Our customers clean wafers, glass, circuit boards and polymer parts before bonding and coating, and solvents leave films behind. We want to offer them a benchtop vacuum plasma cleaner for laboratories and small production rooms.

1. We expect to sell 200 a year at a middle price. Cost matters, but not ahead of safety or clean work.
2. The chamber holds at least 13 litres. It takes a 200 mm wafer lying flat, parts up to 35 mm tall and loads up to 3 kg, without the operator reaching inside. It must not shed metal, grease or paint onto the work.
3. With the door shut, the machine stays within 700 mm wide, 650 mm deep and 650 mm high. It weighs at most 90 kg without the pump.
4. At least 500 W reaches the plasma, adjustable from the front.
5. Five-minute runs at full power follow each other all shift, in a room at about 20 °C. Nothing within reach of the open door may be above 60 °C. A wait of up to 10 minutes before unloading is acceptable.
6. The customer's pump draws 2 L/s, stands beside the machine and connects by a KF25 flange at the rear. The machine switches it. From atmosphere to 100 Pa takes at most 2 minutes; work is done at 30 to 130 Pa.
7. Oxygen and argon or nitrogen arrive in 6 mm tube at up to 6 bar. Each flow is set and shown at the front, up to 400 mL/min, and stops if the power fails.
8. Supply is 220 V, 50 Hz, from a 10 A outlet. There is no compressed air.
9. The operator can watch the glow through a view at least 55 mm across.
10. The door works with one hand and at most 30 N, and opens at least 100°.
11. No high voltage may be present with the door open, even if one safety device fails. Every metal part that can be touched has at most 0.1 Ω to earth.

## Design

**What air, heat and flow demand**

The atmosphere is the largest load. A door ring of 270 × 210 mm encloses about 56,400 mm², so the door carries 56,400 × 0.101 = 5.7 kN. Heat comes next: 600 W for five minutes is 180 kJ per run. The pump sets the useful gas flow: 2 L/s at 130 Pa is about 150 mL/min at atmospheric pressure, for both gases together.

**A box around a flat wafer**

The wafer lies on a tray 242 mm wide and 250 mm deep, between two flat electrodes. A cylinder resists pressure with less wall. But around these electrodes, with the same 18 mm side clearance, it needs a bore of about 293 mm. At equal depth that is 21 litres and 100 mm more height. A box of 250 × 190 × 316 mm holds 15.0 litres.

Milling the box from solid aluminium would turn 15 litres, or 40 kg, into chips. I weld it from laser-cut 304 stainless plate. The widest wall, 302 × 250 mm with held edges, sees 0.383 × 0.101 × 250² / 6² = 67 MPa at 6 mm thick, a third of yield. At 4 mm it would see 151 MPa, which leaves too little margin. Seams are welded all round inside, so that no crevice faces the vacuum.

**Driven plates, earthed tray**

A powered tray would need a sliding high-voltage contact. Instead the tray is earthed through nickel-plated rails, and an anodised aluminium electrode lies above and below it, 132 mm apart. The upper electrode's studs end 43.5 mm above the tray, which sets the height for work.

The electrodes stand on alumina, 24 mm off the walls. A rise of 100 K moves a corner fixing by 138 × 24×10⁻⁶ × 100 = 0.33 mm. The holes leave 0.75 mm round each spigot, and disc springs keep the pressure on.

**40 kHz instead of radio frequency**

A 13.56 MHz source needs a matching network and a screened feed, which suits a dearer machine. At 40 kHz, a transistor bridge on 48 V and a transformer of 4 and 64 turns give 48 × 64 / 4 = 768 V. The rod into the chamber is insulated and centred by PTFE, and disc springs follow the PTFE as it creeps.

**A door that the pump pulls shut**

With 5.7 kN available, clamps are unnecessary. The difficulty is the 5.7 mm ring, which stands 1.4 mm out of its 4.3 mm groove. Fixed hinges would either be strained as the door draws in, or hold it off the flange. So the hinges sit on a strip that floats on two sprung pins, 1 mm inward and 2 mm outward from its home position. A ball catch holds the door until the pump takes over.

With the door open at right angles, 100 N down on the handle acts about 320 mm from the sleeves that guide the pins. Shared equally by two shanks of 11.85 mm, that gives about 98 MPa in bending. The door's own weight, about 45 N at 190 mm, adds some 26 MPa, and the total is still well below yield for 304. Play in the sleeves lets the open door's edge drop by an estimated 1 mm, and a rest lies under the shut door.

The window is borosilicate, 90 mm across and 8 mm thick. Carried within a radius of 39 mm, it sees at most 1.2 × 0.101 × 39² / 8² = 3 MPa.

**Closing the pump line without compressed air**

A motorised ball valve would stay open in a power cut. A poppet with a spring shuts by itself. When the chamber is vented, air presses on it with 65 N and the spring with 96 N, so the solenoid must lift about 160 N. Its 28 mm armature pulls 200 N at 0.9 T. A lift of 6 mm opens as much area as the 24 mm bore.

**Two gases by hand**

Mass flow controllers are too dear here. Each gas passes a regulator, a rotameter with needle valve, a check valve and a valve that springs shut. All three small valves, the vent included, sit on one milled aluminium manifold. The meters read to 500 mL/min. With the stated pump only the lower part of their scale is useful.

**Cabinet and cooling**

The chamber stands on the left, with generator and switchgear on the right. A welded frame of steel tube, 600 × 480 × 495 mm, carries both; its flat panels need no moulds. Two 120 mm fans in the floor blow room air up round the chamber. A five-minute run with six minutes' wait averages 180 kJ / 660 s = 270 W. At an estimated 9 W/K, the walls settle about 30 K above the room.

**What 200 a year allows**

- Sheet and plate are laser-cut, and folded where the shape asks for it. The outer panels are punched, as the same machine forms their sunk corners. Inside bend radii equal the sheet thickness.
- The chamber flange and the lugs for hinge and catch are cut from thicker plate, then skimmed in one set-up after welding. Door, hinges and catch therefore stand true to one another.
- Door, hinge strip and manifold are milled from 6061. Valve body, bonnet and poppet, port bosses and hinge pins are turned.
- The eight standoffs and eight caps in each machine make 1,600 of each a year, enough for dry pressing. Only the standoffs are ground, as heat crosses their faces.

Screen, vacuum switch, controller, power supplies, switchgear, meters, solenoids, fans, hinges, clamps and seals are bought.

**Order of assembly**

The frame is welded and coated, then receives feet, floor and chamber stands. The chamber is welded, skimmed and fitted with its feedthrough, electrodes, rails and manifold before it goes in from the front, lifted over the front stand. The lower electrode's sensor is then screwed in from below, and valve and pump line follow. The switchgear plate and generator are built on the bench and screwed in. Then come the filled front panel, door rest, hinge strip, tray and door, and after them the connector panel. Hoses and wires are laid, high-voltage covers are fitted, and the outer covers close the cabinet.

**Check against the brief**

1. Middle price at 200 a year: not costed; the parts must be priced before release.
2. Chamber: met, with 15.0 litres, 43.5 mm of height at the lowest stud and a 242 × 250 mm tray that draws out 170 mm and then, held level, comes right out for loading. The 3 kg load bends the perforated tray by less than 1 mm. Cleanliness is to be tested; only stainless steel touches the work.
3. Size: met, at 603 × 570 × 577 mm over covers, pump flange and the needle valves' knobs when fully open. The fully open door needs about another 250 mm on the left. Mass is estimated at 68 to 80 kg, to be weighed.
4. Power: adjustment met, by a knob on the front; the rest is to be tested. I expect 580 to 620 W into a glow of 350 to 550 V. A 600 V glow would take only about 450 W, a shortfall. If the test meets such a glow, the secondary needs more turns, with its insulation and the primary's current worked out again.
5. Heat: missed after the hottest runs and late in a shift, by estimate; the rest is to be tested. The controller is to hold the door by partial vacuum until the hotter electrode is below 60 °C, and that program is still to be written. A sensor on the upper electrode alone would let the door open on a hotter lower one, so each has its own, at the cost of a third temperature input on the controller. The tray has no sensor, so a test must show that it and the work are then below 60 °C as well. I estimate 6 minutes after a normal run but 13 after the hottest, which misses the limit. Late in a shift the wall swings a few degrees around 50 °C; from 52 °C the power is pulsed and runs take longer than the five minutes asked. To cure both misses, aluminium fins on the outside of the chamber must cool the walls, and more alumina standoffs must carry the electrodes' heat to them faster; size and number are to be worked out and tested, and they add mass and cost.
6. Pumping: KF25 and pump switching met. The ideal time to 100 Pa is 15 / 2 × ln(1013) = 52 s; the real time is to be tested. Working pressure: not shown. The vacuum switch reads relative to the atmosphere, which itself shifts by a few kPa with the weather, so it can prove neither 100 Pa nor the 30 to 130 Pa of the work. An absolute vacuum gauge must be added.
7. Gas: met, with 500 mL/min meters, a manifold and meter tubes designed for 6 bar, and valves that spring shut. Using the upper range needs a larger pump.
8. Supply: met, at about 7 A with the pump. No compressed air is used.
9. View: met, 66 mm.
10. Door: 180° met, and one hand too, as the ball catch needs no release; about 25 N expected, to be tested. Above 30 N the catch needs a lighter spring.
11. Safety: to be tested, with each of the two door channels failed in turn. One switch shuts down the gate drivers, and the other takes the mains off the generator's supply. That supply's capacitors stay charged for a while, so the controller's program must also drop the contactor and see the bus dead before it vents. Earth resistance: missed at the aluminium trims of buttons and knobs, which sit on plastic; they must become plastic themselves. It is also missed at the electrodes, which can be touched through the open door and reach earth only through the transformer's secondary, by estimate at more than 0.1 Ω. A high-voltage relay that closes by spring must earth them whenever the door is open. All other metal is to be tested.

I have yet to put the fins, the added standoffs, the absolute gauge, the plastic trims, the earthing relay and any extra turns into the model that follows. I won't release the machine without the program that holds the door, the fins, the standoffs, the gauge, the trims and the relay; the turns hold it up only if the power test falls short.

design.py (build123d, millimetres) builds the pieces and their assembly, and ends with product, the parts list, where each made piece names the folder of its shop programs. Part 1 of 5:

FILE: design.py
"""Benchtop vacuum plasma cleaner: 15 litre chamber, 600 W at 40 kHz, two gases, external pump."""

from math import copysign, cos, hypot, radians, sin, sqrt, tan

from build123d import *


# Frame
WIDTH, DEPTH, HEIGHT, BASE_Z = 600, 480, 495, 80
TOP_Z = BASE_Z + HEIGHT
MID_X, MID_Y, MID_Z = WIDTH / 2, DEPTH / 2, BASE_Z + HEIGHT / 2
POST, RAIL_H, TUBE_WALL, TUBE_R, POST_CAP_T = 25, 35, 2, 2.5, 2
OPEN_W, OPEN_D, OPEN_H = WIDTH - 2 * POST, DEPTH - 2 * POST, HEIGHT - 2 * RAIL_H
SILL_Z = BASE_Z + RAIL_H
WELD_VENT_D, RIVET_NUT_D = 3, 9
BEARER_XS, FLOOR_SCREW_YS = (62, 352, 525), (50, 420)
CONNECTOR_H = 130  # lower rear opening
REAR_H = OPEN_H - CONNECTOR_H - RAIL_H
CONNECTOR_Z, REAR_Z = SILL_Z + CONNECTOR_H / 2, TOP_Z - RAIL_H - REAR_H / 2
TAB_U, TAB_V = 19, 25  # a panel's screws from the corner of its opening
TAB_T, TAB_R, TAB_RELIEF, PANEL_THREAD = 6, 12, 5, 6
FOOT_PLATE, FOOT_PLATE_T, FOOT_INSET, FOOT_THREAD = 50, 12, 14, 12
FOOT_D, FOOT_RIM_H, FOOT_H, FOOT_TOP_D = 45, 15, 34, 26
FOOT_THREAD_ZS = (FOOT_H + 10, FOOT_H + 70)  # its end in the post

# Panels and covers
PANEL_T, COVER_T, PANEL_R, PANEL_LAP = 2, 1.5, 5, TUBE_R + 2  # the edges bear on the flats of the tubes
DISH_D, DISH_DEPTH = 13, 3.5  # the floor of the dish that sinks each corner screw
VENT_D, VENT_PITCH, VENT_RISE, VENT_COLUMNS, VENT_ROWS, VENT_Z = 6, 38, 17, 9, 15, 345
GRILLE_HOLE, GRILLE_PITCH, INTAKE_PITCH = 6, 8.5, 8
OUTLET_COLUMNS, OUTLET_ROWS, OUTLET_Z = 31, 9, 485  # behind the chamber and above it
LEEWAY = 2  # each way, in gaps and slots between welded or folded pieces
FLOOR_T, FLOOR_W, FLOOR_D, FLOOR_LIP = 2, OPEN_W - 2, OPEN_D - 2, 15
FLOOR_Z = SILL_Z + FLOOR_T

# Door
DOOR_X, DOOR_Z, DOOR_W, DOOR_H, DOOR_T, DOOR_EDGE = 207, 321, 306, 246, 20, 0.8
SEAL_Y = -8  # where door and flange meet
DOOR_Y = SEAL_Y - DOOR_T
DOOR_GAP, STRIP_W, STRIP_T = 0.5, 30, 25
STRIP_Y = DOOR_Y + STRIP_T
FLOAT_IN, FLOAT_VENTED, FLOAT_OUT = -STRIP_Y - PANEL_T, 1.2, 2  # the strip's travel from where it stands with the door drawn home
HEEL_W, HEEL_DEPTH = 10, 1.5  # relieves the hinge edge, so that the ring meets the flange first
HINGE_X = DOOR_X - DOOR_W / 2 - DOOR_GAP / 2
STRIP_X = HINGE_X - DOOR_GAP / 2 - STRIP_W / 2
SLIDE_X, SLIDE_VS, SLIDE_D, SLIDE_L = 40, (-110, 110), 12, 52  # the strip floats on two pins; 100 N on the open door's handle bends them to 100 MPa
SLIDE_SEAT, SLIDE_PRESS, SLIDE_PLAY, SLIDE_THREAD, SLIDE_THREAD_L = 18, 0.03, 0.15, 6, 16
SLEEVE_D, SLEEVE_COLLAR_D, SLEEVE_COLLAR_T = 16, 22, 2
HINGE_SPRING_D, HINGE_SPRING_WIRE, HINGE_SPRING_COILS, HINGE_SPRING_FREE = 20.5, 1.8, 6, 55  # 42 N each
REBATE_W, REBATE_L, REBATE_DEPTH, REBATE_R = 8, 190, 20, 6  # in the strip, for the door's earth lead
DOOR_EARTH_V, GROMMET_AT, GROMMET_D, GROMMET_BORE, GROMMET_HOLE = -80, (49, DOOR_Z + 80), 7, 3, 10
HINGE_W, HINGE_H, HINGE_T, KNUCKLES, KNUCKLE_D, HINGE_RISE, HINGE_HOLE_U, HINGE_HOLE_V = 40, 50, 5, 4, 8, 80, 12.5, 17
HINGE_HOLE_VS = [s * HINGE_RISE + t * HINGE_HOLE_V for s in (-1, 1) for t in (-1, 1)]
HANDLE_U, HANDLE_CENTRES, HANDLE_W, HANDLE_FOOT_T, HANDLE_H = 135, 128, 16, 4, 28
SEAL_W, SEAL_H, SEAL_R, SEAL_CORD = 270, 210, 20, 5.7  # centre line of the door ring
DOVETAIL_W, DOVETAIL_DEPTH, DOVETAIL_ANGLE, DOVETAIL_ENTRY_D = 10, 4.3, 60, 10.5
BEZEL_D, BEZEL_T, MOUTH_D, SIGHT_D, BEZEL_EDGE = 138, 18, 90, 66, 1.5
WINDOW_D, WINDOW_T, WINDOW_SEAT_D, WINDOW_SEAT, WINDOW_LIFT, CUSHION_T = 90, 8, 91, 6.5, 0.5, 1
WINDOW_Z = DOOR_T - WINDOW_SEAT + WINDOW_LIFT
WINDOW_RING, BEZEL_SCREW_RING, BEZEL_CIRCLE, BEZEL_SINK = (72, 3), (6, 1.5), 114, (8, 4.5)
BEZEL_SEAT, BEZEL_RING_SEAT_D = WINDOW_Z + WINDOW_T + CUSHION_T - DOOR_T, BEZEL_SCREW_RING[0] + 2 * BEZEL_SCREW_RING[1]
REST_X, REST_W, REST_H, REST_T, REST_SCREW_U = 307, 35, 12, 24, 11
REST_Z = DOOR_Z - DOOR_H / 2 - DOOR_GAP - REST_H / 2
CATCH_D, CATCH_L, CATCH_BALL, CATCH_BITE = 8, 9, 6.5, 1.4
CATCH_Y = SEAL_Y - 11  # the ball is still on the striker's 45 degree flank with the ring squeezed 0.6, and pulls the vented door in with 20 N
STRIKER_W, STRIKER_H, STRIKER_ZS, STRIKER_CREST, STRIKER_RELIEF, STRIKER_R, LEAD_IN = 22, 5, (0.5, 18.3), (7, 7.5), 2, 3.5, 15
STRIKER_SCREWS, NOTCH_DEPTH, NOTCH_R, EDGE_TAP = [(-6, 14.5), (6, 14.5)], 18.5, 4.5, 9

# Instruments: x and z on the front panel
KNOB_X, BUTTON_X, DISPLAY_ROW_Z, UPPER_ROW_Z, LOWER_ROW_Z = 466, 534, 448, 286, 190
SCREEN_AT, SCREEN_W, SCREEN_H, SCREEN_T, SCREEN_RIM, DISPLAY = (496, DISPLAY_ROW_Z), 126, 108, 6, 3.5, (87, 69)
SCREEN_CUT, SCREEN_CLAMP_U, SCREEN_CLAMP_Z = (119, 93), 40, -12
SCREEN_DEPTH, SCREEN_SERIAL, SCREEN_POWER = 35, (-25, -30), (30, -30)  # its sockets
SCREEN_LAMPS = [(53, v) for v in (-15.5, 0, 15.5)]
GAUGE_AT, GAUGE_W, GAUGE_H, GAUGE_T = (394, DISPLAY_ROW_Z), 33, 41, 6
GAUGE_RIM, GAUGE_SEAM = 1.8, 0.4
GAUGE_BODY, GAUGE_DEPTH = 30, 34
GAUGE_KEYS = [(u, -15) for u in (-8.5, 0, 8.5)]
KNOB_AT, TWIN_AT, START_AT, STOP_AT = (KNOB_X, UPPER_ROW_Z), (KNOB_X, LOWER_ROW_Z), (BUTTON_X, UPPER_ROW_Z), (BUTTON_X, LOWER_ROW_Z)
BUTTON_HOLE, BUTTON_BARREL, BUTTON_D, BUTTON_CAP_D, BUTTON_H, BUTTON_TRAVEL = 22.3, 22, 30, 24, 13, 3  # IEC 60947-5-1, size 22
TWIN_W, TWIN_H, TWIN_KEY_U = 50, 37, 15
BLOCK_H, BLOCK_ENTRY, BLOCK_POLES = 42, -42, {"NO": -10, "lamp": 0, "NC": 10}
POT_LUGS, POT_PEG, POT_PEG_HOLE = [(u, -13) for u in (-7, 0, 7)], (-11, 0), 3
DIAL_D, DIAL_T, DIAL_TICKS, DIAL_SWEEP, TICK_W, TICK_DEPTH, POT_THREAD = 42, 1, 21, 300, 0.3, 0.3, 10
TICK_ROOT, TICK_LENGTHS = 14.5, (5, 2.5)
KNOB_SET = 120  # clockwise from upright

# Flow meters: heights are from the needle's axis, depths from the front panel
METER_XS, NEEDLE_Z, METER_BELOW, METER_FOOT, METER_HEAD, METER_ABOVE = (386, 415), 183, 18, 12, 127, 154
METER_BLOCK, METER_BACK_W, METER_BACK_T, METER_COVER_T = 20, 18, 3, 2
METER_AXIS, METER_FACE = METER_BACK_T + METER_BLOCK / 2, METER_BACK_T + METER_BLOCK
METER_OUTLET, METER_THREAD, METER_FEED_D, METER_SOCKET, METER_BARB = 139, 10, 2.5, 5, 0.5
METER_TUBE_D, FLOAT_D, FLOAT_RISE = 8, 4, 47
METER_GLAND_D, METER_GLAND_H, SCALE_RIVET_D, SCALE_RIVET_HEAD, SCALE_RIVETS = 9.6, 5, 2, (4, 0.8), [(0, -54), (0, 54)]
METER_SEAT = METER_FOOT - METER_SOCKET
METER_TUBE_L = METER_HEAD + METER_SOCKET - METER_SEAT
SCALE_W, SCALE_L, SCALE_T, SCALE_R, SCALE_TICKS, SCALE_PITCH, SCALE_TICK_L = 10, 114, 5, 1, 11, 10, 8
NIPPLE_L, BARB_D, BARB_L, NIPPLE_BORE, ORIFICE_D, ORIFICE_Z = 15, 4.6, 7, 3.2, 1, 9
BONNET_AF, BONNET_HEX_L, BONNET_L, BONNET_HOLE = 12, 6, 12, 14.5
NEEDLE_D, NEEDLE_PITCH, NEEDLE_LIFT, NEEDLE_TRAVEL, NEEDLE_END = 4, 0.5, 1, 4, 49
NEEDLE_KNOB_Z, NEEDLE_KNOB_L = 36.5, 17

# Chamber: 250 x 190 x 316 inside holds 15 litres; u runs across from its axis
ROOM_W, ROOM_H, ROOM_D, WALL, BACK_T, BACK_LAND = 250, 190, 316, 6, 10, 6
FLANGE_W, FLANGE_H, FLANGE_T, FLANGE_R, FLANGE_CORNER = 296, 236, 14, 5, 3.5
WALL_Y, BACK_Y = SEAL_Y + FLANGE_T, SEAL_Y + ROOM_D
WALL_L, OUTER_Y, ROOF_Z = BACK_Y - WALL_Y, BACK_Y + BACK_T, DOOR_Z + ROOM_H / 2 + WALL
LUG_W, LUG_H, LUG_T, LUG_SKIM = 32, 250, 10, 2  # both lugs are skimmed with the seal face, so hinges and catch stand true to it
LUG_X = DOOR_X - FLANGE_W / 2 - LUG_W / 2
LUG_SEATS, LUG_GROMMET = [(SLIDE_X - LUG_X, v) for v in SLIDE_VS], (GROMMET_AT[0] - LUG_X, GROMMET_AT[1] - DOOR_Z)
CATCH_LUG_W, CATCH_LUG_H, CATCH_LUG_SLOTS = 44, 22, [(s * REST_SCREW_U, REST_Z - DOOR_Z + FLANGE_H / 2) for s in (-1, 1)]
SWITCH_AT, SWITCH_THREAD, SWITCH_L, SWITCH_SINK = (140, 110), 8, 38, 0.5  # the door switch is set by its thread to make once vacuum has drawn the door home
INTERLOCK_AT, INTERLOCK_TRAVEL = (140, -110), 4  # its contact parts when the door is 2 off the flange
WALL_THERMOSTAT_AT, WALL_SENSOR_AT = (215, 345), (250, 345)  # y and z on the right side; full power warms the chamber by 2 K a minute
SENSOR_D, SENSOR_L, SENSOR_LUG_T, SENSOR_AXIS = 4, 16, 0.8, 2.2
CHAMBER_FANS = [(DOOR_X + u, 175) for u in (-62, 62)]  # on the floor; with them the walls shed about 9 W/K
BAR_L, BAR_W, BAR_T, BAR_YS, BAR_BOLT_U = 308, 28, 6, (64, 286), DOOR_X - BEARER_XS[0]
BAR_Z = DOOR_Z - ROOM_H / 2 - WALL - BAR_T
STAND_T, STAND_FLANGE, STAND_HOLE, STAND_H, STAND_EYE = 3, 32, 18, BAR_Z - FLOOR_Z, 40
STAND_YS = (BAR_YS[0] + STAND_HOLE, BAR_YS[1] - STAND_HOLE)
STAND_SCREW_YS = (STAND_YS[0] + STAND_HOLE, STAND_YS[1] - STAND_HOLE)
PIPE_THREAD, PIPE_PITCH, PIPE_CORE, PIPE_TAP, PIPE_DRILL = 9.73, 0.907, 8.8, 9, 12  # G1/8, ISO 228
ROOF_PORTS = {"gas": (0, 50), "vent": (-100, 120), "gauge": (100, 110), "probe": (48, 65)}
FLOOR_PORT = (48, 249)  # for the lower electrode's probe, between the fans and the rear stand
BOSS_D, BOSS_H, BOSS_SPIGOT, BOSS_BORE = 18, 14, 12, 5
BAFFLE_W, BAFFLE_D, BAFFLE_H, BAFFLE_T = 60, 40, 9, 1.5

# Electrodes and tray
ELECTRODE_W, ELECTRODE_D, ELECTRODE_T, ELECTRODE_Y = 214, 250, 5, 145  # each stores 590 J/K, and sheds about 1 W/K through its standoffs and from its anodised faces
ELECTRODE_POSTS = [(s * 90, t * 105) for t in (-1, 1) for s in (-1, 1)]
PERFORATION_D, PERFORATION_PITCH = 6, 16
STANDOFF_D, STANDOFF_H, STANDOFF_SPIGOT, STANDOFF_SPIGOT_L, STANDOFF_BORE = 28, 24, 9, 8, 5
STANDOFF_CAP_D, STANDOFF_CAP_H, STANDOFF_CAP_SOCKET = 14, 8, 3.5  # the caps clear the spigots, and press the electrode on its standoffs
STANDOFF_HOLE = STANDOFF_SPIGOT + 1.5  # leaves the hot electrode room to grow
ELECTRODE_STUD_L, STUD_FILLET = 50, 1.2  # room in a standoff's foot for its stud's weld
CAP_SPRING, CAP_SPRING_FREE, CAP_SPRING_FITTED = (12, 4.2, 0.6), 1, 0.8  # two in series on each cap: 380 N, of which a rise of 100 K takes 25
CAP_Z = STANDOFF_H + ELECTRODE_T
ELECTRODE_GAP = ROOM_H - 2 * CAP_Z
PROBE_D, PROBE_L, PROBE_HEAD_D, PROBE_HEAD_H = 4, BOSS_H + WALL + STANDOFF_H, 11, 24  # its sprung alumina tip bears on the electrode
GUIDE_T, GUIDE_BELOW, GUIDE_ABOVE, GUIDE_L, GROOVE_W, GROOVE_DEPTH, GROOVE_FLARE = 10, 20, 15, 260, 4, 7.5, 2
GUIDE_STUDS, STUD_HOLE = [(-100, -11), (100, -11)], 5.5  # wide round M4, as weld studs stray
TRAY_W, TRAY_D, TRAY_T, TRAY_LIP, TRAY_TRAVEL = 242, 250, 1.5, 14, 280
HOOK_W, HOOK_H = 226, 8  # the rear lip: drawn 170 out, the tray tips it up against two pins; lifted level, it passes under them
TRAY_PIN_D, TRAY_PIN_L, TRAY_PINS = 3, 16, [(-55, 10), (55, 10)]  # a rail suits either side, and takes its pin in the front hole

# Power feedthrough: lengths run outward from the chamber's back
FEED_AT, FEED_HOLE, ROD_D, ROD_THREAD, ROD_THREAD_L, ROD_BORE = (72, 35), 16, 8, 6, 16, 8.2
BUSH_D, BUSH_H, BUSH_SPIGOT_L, COLLAR_D, COLLAR_H = 36, 14, 14, 30, 9
COLLAR_SOCKET = BUSH_SPIGOT_L - BACK_T + 1
ROD_HEAD_D, ROD_HEAD_T, ROD_HEAD_AF, ROD_OUTSIDE = 20, 4, 17, 32
DISC_D, DISC_T, DISC_FREE, DISC_FITTED, DISCS = 20, 0.6, 1.3, 0.8, 5  # in series: 400 N, or 1 MPa on the collar, and 2.5 of stroke to follow the PTFE
SPACER_D, SPACER_L = 14, 6  # it lets the shank reach 2.4 beyond the free discs, with both rings unsqueezed
BUSH_RING, ROD_RING = (22, 2.5), (ROD_D, 2)
LINK_W, LINK_T, LINK_SCREW_Y = 20, 1.5, 260
GUARD_W, GUARD_H, GUARD_T, GUARD_EAR, GUARD_STUD_U, GUARD_GLAND_Z = 72, 48, 1.5, 16, 45, 21
BRACKET_STUDS = [(u, -GUARD_STUD_U) for u in (-22, 22)]

# Pump line: KF25, ISO 2861
KF_D, KF_RIM, KF_TAPER, KF_RECESS, KF_RECESS_DEPTH, KF_TUBE, KF_BORE, KF_WEB, KF_RING = 40, 3, 15, 26.2, 2.5, 28, 24, 3.9, (28, 5)
KF_SOCKET, KF_BACK = KF_TUBE + 0.1, (KF_D - KF_TUBE) / 2 * tan(radians(KF_TAPER))
STUB_L, ELBOW_R, PUMP_PIPE_L, VALVE_REACH, PUMP_PORT_V = 30, 30, 60, 50, -55
SIEVE_W, SIEVE_H, SIEVE_T, SIEVE_HOLE, SIEVE_PITCH, SIEVE_STUD_U = 66, 36, 1, 4, 5, 25
VALVE_Y, VALVE_Z = BACK_Y + STUB_L + KF_WEB + VALVE_REACH, DOOR_Z + PUMP_PORT_V
PUMP_Z = VALVE_Z - VALVE_REACH - KF_WEB - STUB_L - ELBOW_R
PUMP_Y = VALVE_Y + ELBOW_R + PUMP_PIPE_L + STUB_L
CLAMP_D, CLAMP_W, CLAMP_ARM, CLAMP_LUG = 54, 16, 34, 16
VALVE_D, VALVE_BORE, VALVE_UNDER, VALVE_SEAT, VALVE_TOP, VALVE_FLANGE_D, VALVE_FLANGE_T, VALVE_CIRCLE = 56, 44, -22, -16, 30, 76, 8, 66
VALVE_LID_T, VALVE_SPIGOT, VALVE_GUIDE_D, VALVE_GUIDE_L, VALVE_VENT_D = 12, 3, 16, 16, 2
SOLENOID_THREAD, SOLENOID_PITCH, SOLENOID_SOCKET, SOLENOID_RELIEF_D = 36, 1.5, 11, 36.5
ARMATURE_D = 28  # 200 N at 0.9 T; spring and atmosphere hold the poppet with 160 N
POPPET_D, POPPET_T, POPPET_STEM, POPPET_L, POPPET_LIFT, POPPET_THREAD, POPPET_THREAD_L = 37, 6, 8, 52, 6, 6, 10
LID_RING, SOLENOID_RING, POPPET_RING = (48, 2.5), (40, 2), (25, 3.5)
POPPET_DOVETAIL_W, POPPET_DOVETAIL_DEPTH, POPPET_ENTRY_D, POPPET_SLOT_L, POPPET_SLOT_W = 6, 2.6, 6.2, 12, 2
SPRING_D, SPRING_WIRE, SPRING_COILS, SPRING_FREE = 24, 2.3, 6, 61  # 96 N on the shut poppet
SPRING_Z = VALVE_SEAT + POPPET_LIFT + POPPET_T
SPRING_L = VALVE_TOP - VALVE_SPIGOT - SPRING_Z
SADDLE_Y, SADDLE_W, SADDLE_T, SADDLE_SCREW_U, SADDLE_SLIT, SADDLE_CAP_H = 438, 56, 20, 21, 0.5, 20
SHIM_T, SHIMS = 0.5, 2  # as many as bring the saddle up to the pipe

# Gas manifold
MANIFOLD_Y, MANIFOLD_W, MANIFOLD_D, MANIFOLD_H, MANIFOLD_PORT_Z, MANIFOLD_PORT_DEPTH = 250, 130, 36, 28, 9, 13
GAS_BAR = 6  # the highest supply pressure
STATIONS = {"gas A": 12, "gas B": 38, "vent": -38}
PASSAGES = [(1, STATIONS["gas A"] - 2), (-1, STATIONS["vent"] + 2)]  # both gases leave at the right, the air at the left
MANIFOLD_SCREWS, MANIFOLD_POST_D, MANIFOLD_POST_H = [(-56, 11), (56, 11)], 14, 14
PILOT_THREAD, PILOT_PITCH, PILOT_TAP = 14, 1, 6.5
PILOT_POCKET, PILOT_SEAT_D, PILOT_SEAT, PILOT_ORIFICE, PILOT_LIFT, DRILLING_D, PASSAGE_D = 10, 5, 8.5, 2.5, 1.5, 3, 4
FITTING_L, CHECK_VALVE_L, ELBOW_RISE, BULKHEAD_L, REGULATOR_L = 20, 36, 10, 13, 40

# Generator: places are from the middle of its underside
GEN_X, GEN_Y, GEN_W, GEN_D, GEN_H, GEN_T, GEN_RETURN = 475, 194, 180, 236, 110, 1.5, 16
GEN_SCREWS = [(s * 75, t * 95) for t in (-1, 1) for s in (-1, 1)]
LID_SCREWS = [(s * 75, t * 108) for t in (-1, 1) for s in (-1, 1)]
BUSHING_D, SIGNAL_BUSHING, POWER_BUSHING, OUTPUT_GRIP, GEN_EARTH = 13, (-35, 85), (58, 85), (-58, 85), (-58, 40)
BOARD_AT, BOARD_W, BOARD_D, BOARD_T, BOARD_R, BOARD_Z = (-22, -20), 120, 130, 1.6, 2, 10
BOARD_HOLES = [(u, v) for v in (-60, 60) for u in (-55, 42)] + [(-7, 2)]  # the fifth is by the choke and the terminal
BOARD_INLET, INLET_PEGS = (12, 56), [(-6, -6.2), (-6, 6.2)]  # a Mega-Fit header
SINK_X, SINK_L, SINK_BASE, SINK_LOW, SINK_HIGH, SINK_REACH = 35, 140, 6, 14, 96, 38  # the bridge's 50 W at the most warm it by 35 K
FIN_T, FIN_PITCH, FINS, SINK_FOOT, SINK_FOOT_T, SINK_STUDS = 3, 11, 8, 52, 4, [(46, -55), (46, 55)]
TRANSISTOR_VS, TRANSISTOR_Z, TRANSISTOR_T, LEG_PITCH, LEG_OFFSET, PAD_T = (-45, -15, 15, 45), 32, 5, 5.45, 2.4, 0.3
THERMOSTAT_AT, THERMOSTAT_H, THERMOSTAT_FLANGE_T, THERMOSTAT_SCREW_U, THERMOSTAT_TAB_U = (-45, 54), 11, 0.8, 12, 5
CORE_AT, CORE_W, CORE_H, CORE_T, CORE_LEG, CORE_WINDOW = (-10, 80), 65, 65, 27, 20, 45  # E65/32/27
BOBBIN_WALL, BOBBIN_H, BARRIER_T, WRAP_T = 1.5, 44, 1, 0.5
LAYERS, LAYER_T, INTERLEAF_T = 3, 1.2, 0.3  # the secondary: its film is free of discharge to 1.3 kV, and sees 0.4 kV lit and 0.95 kV before the strike
WINDING_BUILD = LAYERS * LAYER_T + (LAYERS - 1) * INTERLEAF_T
MARGIN = 6  # at both ends of each winding: 13 of creepage between them, and 8 to the core
WINDING_H = BOBBIN_H - 2 * (BOBBIN_WALL + MARGIN)
LEAD_OUTS = [(0, s * (CORE_T / 2 + BOBBIN_WALL + build)) for s, build in ((-1, WINDING_BUILD / 2), (1, 1.5 * WINDING_BUILD + BARRIER_T))]
STRAP_W, STRAP_T, STRAP_EAR, STRAP_STUD_U = 25, 1.5, 17, 44
FAN, FAN_T, FAN_CENTRES = 80, 25, 71.5
CHAMBER_FAN, CHAMBER_FAN_T, CHAMBER_FAN_CENTRES = 120, 38, 105
FAN_WALL, FAN_HUB, FAN_MOTOR = 2, 0.4, 0.3  # hub and motor as shares of a fan's width

# Switchgear and rear connections
GEAR_W, GEAR_H, GEAR_T, GEAR_Y, GEAR_FLANGE, GEAR_FOOT = 204, 449, 2, 342, 28, 24
GEAR_X = WIDTH - POST - GEAR_W / 2
GEAR_EAR_Y, GEAR_SCREWS, GEAR_WINDOW = GEAR_Y - 17, [(-85, 14), (85, 14)], (150, 96)
GEAR_BUSHING = (-88, 274)
DIN_W, DIN_H, DIN_L, DIN_ZS, DUCT_ZS, DIN_SCREW_U = 35, 7.5, 196, (315, 470), (240, 392, 553), 85  # EN 60715 top-hat rail
DUCT_W, DUCT_H, DUCT_T, DUCT_RIB, SLOT_W, SLOT_PITCH, SLOTS = 25, 50, 1.5, 0.5, 8, 12.5, 15
SUPPLY_X, SUPPLY_Z, SUPPLY_HOLES = 462, 440, [(s * 38, t * 80) for t in (-1, 1) for s in (-1, 1)]
SUPPLY_L, SUPPLY_ENTRY, SUPPLY_SCREWS = 237, 17, [(12 * k, 110) for k in range(-3, 4)]
TERMINAL_W, MAINS_TERMINALS, DC_TERMINALS, EARTH_TERMINALS, WIRE_ENTRY, BRIDGE_DEPTH = 5.2, 6, 4, 4, 14, 8
# Units on the rails: width, height, depth, depth of the terminal shoulder, terminals in a row
BREAKER, CONTACTOR, TERMINAL = (36, 82, 62, 44, 2), (36, 82, 60, 44, 5), (TERMINAL_W - 0.1, 48, 42, 40, 1)
CONTROL_SUPPLY, SLIM_CONTACTOR, RELAY, CONTROLLER = (53, 90, 52, 32, 4), (18, 82, 60, 44, 4), (20, 80, 62, 36, 4), (100, 90, 70, 46, 20)
SERIAL_PORT = (0, 55)  # RJ45, in the controller's side
BULKHEAD_XS, BULKHEAD_Z, BULKHEAD_THREAD, EARTH_AT, SOCKET_X, INLET_X = (90, 130), 195, 12, (268, 210), 322, 388
INLET_CUT, SOCKET_CUT, IEC_SCREW_U, PUMP_HOLE = (28, 20), (32.5, 24.5), 20, 44  # IEC 60320: C14 inlet and sheet F outlet
SHROUD, SHROUD_DEPTH, SOCKET_NOSE = (30.7, 22.7), 17, (23, 15.5)  # the recess for a sheet E plug
INLET_POLES, SOCKET_POLES = ("L", "PE", "N"), ("N", "PE", "L")  # from the left, seen from outside with the earth contact uppermost
INLET_DEPTH, SOCKET_DEPTH, IEC_TABS = 40, 24, [(u, 0) for u in (-9, 0, 9)]
ISOLATOR_AT, ISOLATOR_CUT, ISOLATOR_DEPTH, ISOLATOR_TAB_U, ISOLATOR_TAB_V = (INLET_X, 218), (22, 29), 20, 5.5, 7
ROCKER_W, ROCKER_D, ROCKER_TILT = 18, 23, 10

# Wiring
MOUNT_W, MOUNT_H = 20, 4.5
LOOM_YS, CONTROL_LOOM_Z, MAINS_LOOM_Z = (250, 120), 400, 270  # ties along the chamber's right side
PANEL_TIES, PANEL_EARTH = [(440, 365), (500, 330)], (440, 250)
OUTPUT_TIE, STAND_TIE = (87, 202), (240, 136)  # on the switchgear plate; on the rear stand
FLOOR_TIES = [(215, 305, 0), (215, 330, 0), (450, 385, 0), (345, 310, 90)]  # x, y and turn: two for the gas hoses, two for the fans' leads
RETURN_AT, CHAMBER_EARTH = (45, -65), (112, -40)  # studs on the chamber's back
SIDE_EARTH = (75, GROMMET_AT[1])  # y and z of the stud for the door's lead, on the chamber's left side
FRAME_EARTH_X = 330  # on the rear middle rail
STUD_FLANGE_D, STUD_FLANGE_T = 5.5, 0.8  # ISO 13918 PT: a bare seat above the paint of panel and frame

# Screws
PITCH = {3: 0.5, 4: 0.7, 5: 0.8, 6: 1, 12: 1.75}
COUNTERSINK = {3: 6.8, 4: 9, 5: 11.2}
CLEAR = {3: 3.4, 4: 4.5, 5: 5.5, 6: 6.6, 8: 9, 10: 10.5, 12: 12.5}
NUT = {3: (5.5, 2.4), 4: (7, 3.2), 5: (8, 4.7), 6: (10, 5.2), 12: (18, 10.8)}
THIN_NUT = {8: (13, 4), 10: (16, 5), 12: (18, 6)}
WASHER = {4: (4.3, 9, 0.8), 6: (6.4, 12, 1.6)}
LOCK_WASHER, SPRING_WASHER = {4: (4.3, 8, 0.8), 5: (5.3, 10, 1)}, {4: (4.3, 9, 1)}  # as pressed
LARGE_WASHER = {6: (6.6, 22, 2), 8: (8.4, 24, 2)}
LOCK_NUT_H = {3: 4, 4: 5}
CLINCH = {3: (4.2, 6.3, 1.5), 4: (5.4, 7.9, 2), 5: (6.4, 8.7, 2), 6: (8.7, 11, 4)}
DRILL_POINT, EDGE = 140, 0.5  # the angle of carbide drills; the chamfer on turned edges
REAM_STOCK, REAM_RUN_OUT = 0.2, 2  # a blind reamed hole is drilled so much narrower and deeper
SQUEEZE, GROOVE_RATIO = 0.25, 1.3  # O-rings in face grooves
DISC_Z = COLLAR_H + LARGE_WASHER[ROD_D][2]
ROD_SHOULDER = DISC_Z + DISCS * DISC_FITTED + SPACER_L  # from the inside of the chamber's back; the first nut is tightened against it
ROD_INSIDE = BACK_T + ROD_SHOULDER + ROD_THREAD_L
LINK_Y = BACK_Y - ROD_SHOULDER - WASHER[6][2] - NUT[6][1]
SLIDE_END = STRIP_Y + SLIDE_L - LUG_T  # from the lug to the washer on a hinge pin's end

# Materials
STEEL, SHEET, GALVANISED, STAINLESS, HARD_STAINLESS = "mild steel S235", "steel DC01", "galvanised steel DX51D", "stainless steel 304", "stainless steel 420"
ALLOY, SOFT_ALLOY, ALUMINA, ACETAL = "aluminium 6061-T6", "aluminium 5052-H32", "ceramic Al2O3", "acetal (POM)"

CUT, FLIP = Mode.SUBTRACT, Rot(0, 180, 0)
CORNERS = [(-1, -1), (1, -1), (-1, 1), (1, 1)]
RIGHT, LEFT, BACK, FRONT, UP, DOWN = (1, 0, 0), (-1, 0, 0), (0, 1, 0), (0, -1, 0), (0, 0, 1), (0, 0, -1)
FLANGE_TIES = [(LEFT, 500), (RIGHT, 350), (RIGHT, 230)]  # on the switchgear plate's flanges


# Features. Each runs along an axis from start to end; "at" gives the other two coordinates in the order x, y, z.


def plane_at(start, end, axis):
    low, high = sorted((start, end))
    return {"X": Plane.YZ.offset(low), "Y": Plane.XZ.offset(-high), "Z": Plane.XY.offset(low)}[axis]


def along(sketch, start, end, axis="Z", mode=Mode.ADD):
    plane = plane_at(start, end, axis)
    extrude(plane * sketch, amount=abs(end - start), dir=plane.z_dir, mode=mode)


def rod(d, start, end, at=((0, 0),), axis="Z", mode=Mode.ADD):
    with Locations(plane_at(start, end, axis)), Locations(*at):
        Cylinder(d / 2, abs(end - start), align=(Align.CENTER, Align.CENTER, Align.MIN), mode=mode)


def hole(d, start, end, at=((0, 0),), axis="Z"):
    rod(d, start, end, at, axis, CUT)


def drilled(d, start, end, at=((0, 0),), axis="Z"):
    """A blind hole that ends in the drill's point."""
    tip = d / 2 / tan(radians(DRILL_POINT / 2))
    hole(d, start, end, at, axis)
    with Locations(plane_at(end, end + copysign(tip, end - start), axis)), Locations(*at):
        Cone(*((d / 2, 0) if (end > start) != (axis == "Y") else (0, d / 2)), tip, align=(Align.CENTER, Align.CENTER, Align.MIN), mode=CUT)


def tapped(d, start, end, at=((0, 0),), axis="Z"):
    """A blind thread, with its core hole three pitches deeper."""
    hole(d, start, end, at, axis)
    drilled(d - PITCH[d], end, end + copysign(3 * PITCH[d], end - start), at, axis)


def slab(w, h, start, end, r=0, at=((0, 0),), axis="Z", mode=Mode.ADD):
    with BuildSketch() as outline, Locations(*at):
        RectangleRounded(w, h, r) if r else Rectangle(w, h)
    along(outline.sketch, start, end, axis, mode)


def pocket(w, h, start, end, r=0, at=((0, 0),), axis="Z"):
    slab(w, h, start, end, r, at, axis, CUT)


def slotted(d, turn, start, end, at, axis="Z"):
    """Holes of diameter d, drawn out for setting."""
    with BuildSketch() as outline, Locations(*at):
        SlotCenterToCenter(2 * LEEWAY, d, rotation=turn)
    along(outline.sketch, start, end, axis, CUT)


def hexagon(across_flats, start, end, mode=Mode.ADD):
    with BuildSketch() as outline:
        RegularPolygon(across_flats / 2, 6, major_radius=False)
    along(outline.sketch, start, end, mode=mode)


def prism(points, start, end, axis="Z", mode=Mode.ADD):
    along(Face(Wire.make_polygon(points)), start, end, axis, mode)


def turned(profile, mode=Mode.ADD):
    """Revolves (diameter, z) points about the z axis."""
    revolve(Face(Wire.make_polygon([(d / 2, 0, z) for d, z in profile])), Axis.Z, mode=mode)


def step_up(d, z, edge=EDGE):
    """In a turned profile: the chamfered corner at which diameter d begins; a negative edge suits a bore."""
    return [(d - 2 * edge, z), (d, z + abs(edge))]


def step_down(d, z, edge=EDGE):
    """Likewise, the corner at which diameter d ends."""
    return [(d, z - abs(edge)), (d - 2 * edge, z)]


def relief(d, pitch):
    """Root and width of the groove into which an outside thread runs out."""
    return d - 1.5 * pitch, 2 * pitch


def threaded_end(d, shoulder, end):
    """In a turned profile: a thread from a shoulder upward, with its relief and chamfer."""
    root, width = relief(d, PITCH[d])
    return [(root, shoulder), (root, shoulder + width), (d, shoulder + width), *step_down(d, end, 0.7 * PITCH[d])]


def folded(line, t, start, end, axis):
    """Sheet of thickness t along a middle line with square turns, bent to an inside radius of t."""
    points = [Vector(p) for p in line]
    normals = [(b - a).normalized().rotate(Axis.Z, 90) for a, b in zip(points, points[1:])]
    shifts = [normals[0], *(a + b for a, b in zip(normals, normals[1:])), normals[-1]]
    left, right = ([p + s * side * t / 2 for p, s in zip(points, shifts)] for side in (1, -1))
    with BuildSketch() as section:
        Polygon(*right, *left[::-1], align=None)
        for k in range(1, len(points) - 1):
            inside, outside = (left, right) if normals[k - 1].cross(normals[k]).Z > 0 else (right, left)
            fillet(section.vertices().sort_by_distance(inside[k])[0], t)
            fillet(section.vertices().sort_by_distance(outside[k])[0], 2 * t)
    along(section.sketch, start, end, axis)


def box_tube(w, h, start, end, axis):
    slab(w, h, start, end, TUBE_R, axis=axis)
    pocket(w - 2 * TUBE_WALL, h - 2 * TUBE_WALL, start, end, TUBE_R - TUBE_WALL, axis=axis)


def groove_depth(ring):
    return ring[1] * (1 - SQUEEZE)


def ring_sink(ring):
    """How far the middle of an O-ring lies under the face that holds its groove."""
    return groove_depth(ring) - ring[1] / 2


def groove_outside(ring):
    return ring[0] + 2 * ring[1] * GROOVE_RATIO


def ring_groove(ring, face, way, at=(0, 0)):
    """A face groove for vacuum: the ring hugs its inner wall."""
    with BuildSketch() as outline, Locations(at):
        Circle(groove_outside(ring) / 2)
        Circle(ring[0] / 2, mode=CUT)
    along(outline.sketch, face, face + way * groove_depth(ring), mode=CUT)


def dovetail_mouth(width, depth):
    return width - 2 * depth / tan(radians(DOVETAIL_ANGLE))


def kf_flange(face):
    """The profile of a KF25 flange whose tube runs toward +z, from the bore round to the tube's outside."""
    back = face + KF_RIM + KF_BACK
    return [(KF_BORE, face + KF_RECESS_DEPTH), (KF_RECESS, face + KF_RECESS_DEPTH), (KF_RECESS, face), (KF_D, face), (KF_D, face + KF_RIM), (KF_TUBE, back)]


def grid(pitch, columns, rows, centre=(0, 0), rise=None):
    return [(centre[0] + (i - (columns - 1) / 2) * pitch, centre[1] + (j - (rows - 1) / 2) * (rise or pitch)) for j in range(rows) for i in range(columns)]


def bolt_circle(d, count=4, first=45):
    return [(d / 2 * cos(radians(first + k * 360 / count)), d / 2 * sin(radians(first + k * 360 / count))) for k in range(count)]


def shifted(points, by):
    return [(u + by[0], v + by[1]) for u, v in points]


def pair(u, v=0):
    return [(-u, v), (u, v)]


def corner_screws(w, h):
    return [(s * (w / 2 - TAB_U), t * (h / 2 - TAB_V)) for s, t in CORNERS]


FAN_HOLES, CHAMBER_FAN_HOLES = grid(FAN_CENTRES, 2, 2), grid(CHAMBER_FAN_CENTRES, 2, 2)


def fan_grille(centre, start, end, axis="Z", width=FAN, screws=FAN_HOLES, pitch=GRILLE_PITCH):
    reach = (width - GRILLE_HOLE) / 2 - FAN_WALL
    count = 2 * int(reach / pitch) + 1
    hole(GRILLE_HOLE, start, end, shifted([p for p in grid(pitch, count, count) if hypot(*p) < reach + 0.5], centre), axis)
    hole(CLEAR[4], start, end, shifted(screws, centre), axis)


# Frame


def make_corner_post():
    with BuildPart() as part:
        box_tube(POST, POST, 0, HEIGHT - POST_CAP_T, "Z")
    return part.part


def make_post_cap():
    with BuildPart() as part:
        slab(POST, POST, 0, POST_CAP_T, TUBE_R)
    return part.part


def make_long_rail():
    with BuildPart() as part:
        box_tube(POST, RAIL_H, -OPEN_W / 2, OPEN_W / 2, "X")
        hole(WELD_VENT_D, 0, POST, axis="Y")
    return part.part


def make_side_rail():
    with BuildPart() as part:
        box_tube(POST, RAIL_H, -OPEN_D / 2, OPEN_D / 2, "Y")
        hole(RIVET_NUT_D, -POST, 0, [(GEAR_EAR_Y - MID_Y, 0)], "X")  # vents the tube; the upper right one takes a rivet nut
    return part.part


def make_floor_bearer():
    with BuildPart() as part:
        box_tube(POST, RAIL_H, -OPEN_D / 2, OPEN_D / 2, "Y")
        hole(RIVET_NUT_D, 0, RAIL_H, [(0, y - MID_Y) for y in FLOOR_SCREW_YS + STAND_SCREW_YS])
        hole(WELD_VENT_D, -RAIL_H, 0)
    return part.part


def make_panel_tab():
    with BuildPart() as part:
        with BuildSketch() as outline:
            Polygon((-TAB_R, -TAB_R), (TAB_U, -TAB_R), (TAB_U, TAB_V - TAB_RELIEF), (TAB_U - TAB_RELIEF, TAB_V), (-TAB_R, TAB_V), align=None)
            fillet(outline.vertices().sort_by_distance((-TAB_R, -TAB_R))[0], TAB_R)
        extrude(amount=TAB_T / 2, both=True)
        Hole(PANEL_THREAD / 2)
    return part.part


def make_foot_plate():
    with BuildPart() as part:
        slab(FOOT_PLATE, FOOT_PLATE, -FOOT_PLATE_T, 0, TUBE_R, [(FOOT_PLATE / 2 - FOOT_INSET,) * 2])
        Hole(FOOT_THREAD / 2)
    return part.part


def make_foot_pad():
    with BuildPart() as part:
        turned([(0, 0), (FOOT_D, 0), (FOOT_D, FOOT_RIM_H), (FOOT_TOP_D, FOOT_H), (0, FOOT_H)])
        fillet(part.edges().filter_by(GeomType.CIRCLE), 3)
        hole(FOOT_THREAD, FOOT_RIM_H, FOOT_H)
    return part.part


def make_foot_stem():
    with BuildPart() as part:
        rod(FOOT_THREAD, FOOT_RIM_H, FOOT_THREAD_ZS[1])
        rod(22, FOOT_H, FOOT_H + 2)
        hexagon(17, FOOT_H + 2, FOOT_THREAD_ZS[0])
    return part.part


# Panels and covers: z points out of the cabinet


def on_front(points):
    return shifted(points, (-MID_X, -MID_Z))


def on_rear(points):
    return [(MID_X - x, z - CONNECTOR_Z) for x, z in points]


def dished_panel(w, h, t):
    """A flat sheet that laps an opening of w x h in the frame. A pressed dish at each corner reaches down to its tab."""
    screws = corner_screws(w, h)
    slab(w + 2 * PANEL_LAP, h + 2 * PANEL_LAP, 0, t, PANEL_R)
    for face, mode in ((0, Mode.ADD), (t, CUT)):
        with Locations((0, 0, face)), Locations(*screws):
            Cone(DISH_D / 2, DISH_D / 2 + DISH_DEPTH, DISH_DEPTH, align=(Align.CENTER, Align.CENTER, Align.MAX), mode=mode)
    hole(CLEAR[PANEL_THREAD], -DISH_DEPTH, t, screws)


def make_front_panel():
    with BuildPart() as part:
        dished_panel(OPEN_W, OPEN_H, PANEL_T)
        pocket(FLANGE_W + 2 * LEEWAY, FLANGE_H + 2 * LEEWAY, 0, PANEL_T, FLANGE_R, on_front([(DOOR_X, DOOR_Z)]))
        pocket(*SCREEN_CUT, 0, PANEL_T, at=on_front([SCREEN_AT]))
        pocket(GAUGE_BODY + 1, GAUGE_BODY + 1, 0, PANEL_T, at=on_front([GAUGE_AT]))
        hole(BUTTON_HOLE, 0, PANEL_T, on_front([START_AT, STOP_AT, TWIN_AT]))
        hole(CLEAR[10], 0, PANEL_T, on_front([KNOB_AT] + [(x, NEEDLE_Z + v) for x in METER_XS for v in (0, METER_OUTLET)]))
        hole(POT_PEG_HOLE, 0, PANEL_T, on_front(shifted([POT_PEG], KNOB_AT)))
        hole(SLIDE_D + 2 * LEEWAY, 0, PANEL_T, on_front([(SLIDE_X, DOOR_Z + v) for v in SLIDE_VS]))
        hole(GROMMET_HOLE, 0, PANEL_T, on_front([GROMMET_AT]))
        hole(CLEAR[4] + 2 * LEEWAY, 0, PANEL_T, on_front(shifted(pair(REST_SCREW_U), (REST_X, REST_Z))))
    return part.part


def make_connector_panel():
    sockets = on_rear([(INLET_X, CONNECTOR_Z), (SOCKET_X, CONNECTOR_Z)])
    with BuildPart() as part:
        dished_panel(OPEN_W, CONNECTOR_H, PANEL_T)
        hole(PUMP_HOLE, 0, PANEL_T, on_rear([(DOOR_X, PUMP_Z)]))
        hole(CLEAR[BULKHEAD_THREAD], 0, PANEL_T, on_rear([(x, BULKHEAD_Z) for x in BULKHEAD_XS]))
        hole(5, 0, PANEL_T, on_rear([EARTH_AT]))
        for cut, socket in zip((INLET_CUT, SOCKET_CUT), sockets):
            pocket(*cut, 0, PANEL_T, 2, [socket])
        pocket(*ISOLATOR_CUT, 0, PANEL_T, at=on_rear([ISOLATOR_AT]))
        hole(CLEAR[3], 0, PANEL_T, [p for socket in sockets for p in shifted(pair(IEC_SCREW_U), socket)])
        fan_grille(*on_rear([(GEN_X, CONNECTOR_Z)]), 0, PANEL_T)
    return part.part


def make_rear_cover():
    with BuildPart() as part:
        dished_panel(OPEN_W, REAR_H, COVER_T)
        hole(GRILLE_HOLE, 0, COVER_T, grid(GRILLE_PITCH, OUTLET_COLUMNS, OUTLET_ROWS, (MID_X - DOOR_X, OUTLET_Z - REAR_Z)))
    return part.part


def make_top_cover():
    with BuildPart() as part:
        dished_panel(OPEN_W, OPEN_D, COVER_T)
    return part.part


def make_side_cover():
    with BuildPart() as part:
        dished_panel(OPEN_D, OPEN_H, COVER_T)
        for fewer in (0, 1):  # every other row is staggered
            hole(VENT_D, 0, COVER_T, grid(VENT_PITCH, VENT_COLUMNS - fewer, (VENT_ROWS + 1) // 2 - fewer, (0, VENT_Z - MID_Z), 2 * VENT_RISE))
    return part.part


FLOOR_SCREWS = [(x, y) for y in FLOOR_SCREW_YS for x in BEARER_XS]
STAND_SCREWS = [(x, y) for y in STAND_SCREW_YS for x in BEARER_XS[:2]]
GEN_FEET, GEAR_FEET = shifted(GEN_SCREWS, (GEN_X, GEN_Y)), shifted(GEAR_SCREWS, (GEAR_X, GEAR_Y))
SADDLE_SCREWS = shifted(pair(SADDLE_SCREW_U), (DOOR_X, SADDLE_Y))


def make_floor():
    edge = (FLOOR_D - FLOOR_T) / 2
    with BuildPart() as part:
        folded([(-edge, FLOOR_LIP), (-edge, FLOOR_T / 2), (edge, FLOOR_T / 2), (edge, FLOOR_LIP)], FLOOR_T, -FLOOR_W / 2, FLOOR_W / 2, "X")
        hole(CLEAR[6], 0, FLOOR_T, shifted(FLOOR_SCREWS + STAND_SCREWS, (-MID_X, -MID_Y)))
        hole(CLINCH[5][0], 0, FLOOR_T, shifted(GEN_FEET + GEAR_FEET + SADDLE_SCREWS, (-MID_X, -MID_Y)))
        for centre in shifted(CHAMBER_FANS, (-MID_X, -MID_Y)):
            fan_grille(centre, 0, FLOOR_T, "Z", CHAMBER_FAN, CHAMBER_FAN_HOLES, INTAKE_PITCH)
    return part.part


# Chamber: TIG welded all round inside, stitched outside. The atmosphere stresses its widest wall to 67 MPa, and the window to 3 MPa.


def make_chamber_stand():
    low, high = STAND_T / 2, STAND_H - STAND_T / 2
    with BuildPart() as part:
        folded([(STAND_FLANGE, low), (0, low), (0, high), (-STAND_FLANGE, high)], STAND_T, -BAR_L / 2, BAR_L / 2, "X")
        hole(CLEAR[6], 0, STAND_T, pair(BAR_BOLT_U, STAND_HOLE))
        hole(CLINCH[6][0], STAND_H - STAND_T, STAND_H, pair(BAR_BOLT_U, -STAND_HOLE))
        hole(STAND_EYE, -STAND_T, STAND_T, grid(BAR_L / 3, 3, 1, (0, STAND_H / 2)), "Y")
    return part.part


def make_chamber_foot():
    with BuildPart() as part:
        slab(BAR_L, BAR_W, 0, BAR_T, 3)
        slotted(CLEAR[6], 90, 0, BAR_T, pair(BAR_BOLT_U))  # they bring the two lugs up to the front panel
    return part.part


def make_chamber_flange():
    with BuildPart() as part:
        slab(FLANGE_W, FLANGE_H, -FLANGE_T, 0, FLANGE_R)
        pocket(ROOM_W, ROOM_H, -FLANGE_T, 0, FLANGE_CORNER)
        hole(SWITCH_THREAD, -FLANGE_T, 0, [SWITCH_AT, INTERLOCK_AT])
    return part.part


def make_hinge_lug():
    with BuildPart() as part:
        slab(LUG_W, LUG_H, -LUG_T, 0)
        hole(SLEEVE_D, -LUG_T, 0, LUG_SEATS)
        hole(GROMMET_D, -LUG_T, 0, [LUG_GROMMET])
    return part.part


def make_catch_lug():
    """Hangs from the flange's lower edge. The door rest is screwed to it through the front panel, and set under the hung door."""
    with BuildPart() as part:
        slab(CATCH_LUG_W, CATCH_LUG_H, -LUG_T, 0, at=[(0, -CATCH_LUG_H / 2)])
        fillet(part.edges().filter_by(Axis.Z).group_by(Axis.Y)[0], FLANGE_R)
        slotted(CLEAR[4], 90, -LUG_T, 0, CATCH_LUG_SLOTS)
    return part.part


def make_chamber_floor():
    with BuildPart() as part:
        slab(ROOM_W + 2 * WALL, WALL_L, 0, WALL)
        hole(BOSS_SPIGOT, 0, WALL, shifted([FLOOR_PORT], (0, -WALL_Y - WALL_L / 2)))
    return part.part


def make_chamber_roof():
    with BuildPart() as part:
        slab(ROOM_W + 2 * WALL, WALL_L, 0, WALL)
        hole(BOSS_SPIGOT, 0, WALL, shifted(ROOF_PORTS.values(), (0, -WALL_Y - WALL_L / 2)))
    return part.part


def make_chamber_side():
    with BuildPart() as part:
        slab(WALL_L, ROOM_H, 0, WALL)
    return part.part

def make_chamber_back():
    with BuildPart() as part:
        slab(ROOM_W + 2 * (WALL + BACK_LAND), ROOM_H + 2 * (WALL + BACK_LAND), -BACK_T, 0, FLANGE_R)
        hole(KF_TUBE + 0.4, -BACK_T, 0, [(0, PUMP_PORT_V)])
        hole(FEED_HOLE, -BACK_T, 0, [FEED_AT])
        ring_groove(BUSH_RING, -BACK_T, 1, FEED_AT)
    return part.part


def make_port_boss():
    with BuildPart() as part:
        turned([(BOSS_BORE, -WALL), *step_up(BOSS_SPIGOT - 0.1, -WALL), (BOSS_SPIGOT - 0.1, 0), (BOSS_D, 0), *step_down(BOSS_D, BOSS_H), (BOSS_BORE, BOSS_H)])
        drilled(PIPE_CORE, BOSS_H, BOSS_H - PIPE_DRILL)
        hole(PIPE_THREAD, BOSS_H - PIPE_TAP, BOSS_H)
    return part.part


def make_manifold_post():
    with BuildPart() as part:
        rod(MANIFOLD_POST_D, 0, MANIFOLD_POST_H)
        chamfer(part.edges().sort_by(Axis.Z)[-1], EDGE)
        hole(5, 0, MANIFOLD_POST_H)
    return part.part


def hat(inside, height, ear, t):
    """The middle line of a hat section that stands on z = 0; height is to its top."""
    side, top = (inside + t) / 2, height - t / 2
    return [(-side - ear, t / 2), (-side, t / 2), (-side, top), (side, top), (side, t / 2), (side + ear, t / 2)]


def make_gas_baffle():
    side, top = (BAFFLE_W - BAFFLE_T) / 2, BAFFLE_H - BAFFLE_T / 2
    with BuildPart() as part:
        folded([(-side, 0), (-side, top), (side, top), (side, 0)], BAFFLE_T, -BAFFLE_D / 2, BAFFLE_D / 2, "Y")
    return part.part


def make_electrode():
    with BuildPart() as part:
        slab(ELECTRODE_W, ELECTRODE_D, 0, ELECTRODE_T, 10)
        hole(PERFORATION_D, 0, ELECTRODE_T, grid(PERFORATION_PITCH, 12, 12))
        hole(STANDOFF_HOLE, 0, ELECTRODE_T, ELECTRODE_POSTS)
        hole(CLINCH[4][0], 0, ELECTRODE_T, [(FEED_AT[0], LINK_SCREW_Y - ELECTRODE_Y)])
    return part.part


def make_electrode_standoff(stock=0):
    """stock: left on foot and shoulder for grinding."""
    foot, shoulder, top = -stock, STANDOFF_H + stock, STANDOFF_H + STANDOFF_SPIGOT_L
    with BuildPart() as part:
        turned([*step_up(STANDOFF_BORE, foot, -STUD_FILLET - stock)[::-1], *step_up(STANDOFF_D, foot, EDGE + stock), *step_down(STANDOFF_D, shoulder, EDGE + stock),
                (STANDOFF_SPIGOT, shoulder), *step_down(STANDOFF_SPIGOT, top), (STANDOFF_BORE, top)])
    return part.part


def make_standoff_cap():
    with BuildPart() as part:
        rod(STANDOFF_CAP_D, 0, STANDOFF_CAP_H)
        chamfer(part.edges().filter_by(GeomType.CIRCLE), EDGE)
        hole(STANDOFF_SPIGOT + 0.4, 0, STANDOFF_CAP_SOCKET)
        Hole(STANDOFF_BORE / 2)
    return part.part


def make_electrode_probe():
    with BuildPart() as part:
        rod(PROBE_D, -PROBE_L, 0)
        rod(PIPE_THREAD, -7, 0)
        hexagon(14, 0, 6)
        rod(PROBE_HEAD_D, 6, PROBE_HEAD_H)
    return part.part


def make_wall_sensor():
    """A ring lug with the element potted in its barrel, which points along y."""
    with BuildPart() as part:
        rod(7, 0, SENSOR_LUG_T)
        slab(SENSOR_D, SENSOR_L, 0, SENSOR_LUG_T, at=[(0, SENSOR_L / 2)])
        rod(SENSOR_D, 7, SENSOR_L, [(0, SENSOR_AXIS)], "Y")
        Hole(CLEAR[3] / 2)
    return part.part


def make_electrode_link():
    arm, screw = (ELECTRODE_GAP - LINK_T) / 2, LINK_SCREW_Y - LINK_Y
    with BuildPart() as part:
        folded([(screw - 8, -arm), (-LINK_T / 2, -arm), (-LINK_T / 2, arm), (screw - 8, arm)], LINK_T, -LINK_W / 2, LINK_W / 2, "X")
        slotted(CLEAR[4], 90, -ELECTRODE_GAP, ELECTRODE_GAP, [(0, screw)])
        slotted(CLEAR[ROD_THREAD], 90, -LINK_T, 0, [(0, FEED_AT[1])], "Y")
    return part.part


def make_tray_rail():
    floor = GUIDE_T - GROOVE_DEPTH
    with BuildPart() as part:
        slab(GUIDE_L, GUIDE_BELOW + GUIDE_ABOVE, 0, GUIDE_T, at=[(0, (GUIDE_ABOVE - GUIDE_BELOW) / 2)])
        pocket(GUIDE_L, GROOVE_W, floor, GUIDE_T, at=[(0, GROOVE_W / 2)])
        for s in (-1, 1):
            end, root = s * GUIDE_L / 2, s * (GUIDE_L / 2 - GROOVE_FLARE)
            prism([(root, 0), (end, -GROOVE_FLARE), (end, GROOVE_W + GROOVE_FLARE), (root, GROOVE_W)], floor, GUIDE_T, mode=CUT)
        hole(STUD_HOLE, 0, GUIDE_T, GUIDE_STUDS)
        hole(TRAY_PIN_D, 0, GUIDE_T, TRAY_PINS)
    return part.part


def make_tray():
    middle, rear = TRAY_T / 2, TRAY_D - 1.5 * TRAY_T
    with BuildPart() as part:
        folded([(-middle, TRAY_T - TRAY_LIP), (-middle, middle), (rear - 2.5 * TRAY_T, middle)], TRAY_T, -TRAY_W / 2, TRAY_W / 2, "X")
        folded([(TRAY_D / 2, middle), (rear, middle), (rear, HOOK_H)], TRAY_T, -HOOK_W / 2, HOOK_W / 2, "X")
        hole(PERFORATION_D, 0, TRAY_T, grid(PERFORATION_PITCH, 13, 14, (0, TRAY_D / 2)))
    return part.part


def make_feedthrough_bush():
    with BuildPart() as part:
        turned([(ROD_BORE, -BUSH_SPIGOT_L), *step_up(FEED_HOLE - 0.2, -BUSH_SPIGOT_L), (FEED_HOLE - 0.2, 0), *step_up(BUSH_D, 0), *step_down(BUSH_D, BUSH_H), (ROD_BORE, BUSH_H)])
        hole(groove_outside(ROD_RING), BUSH_H - groove_depth(ROD_RING), BUSH_H)
    return part.part
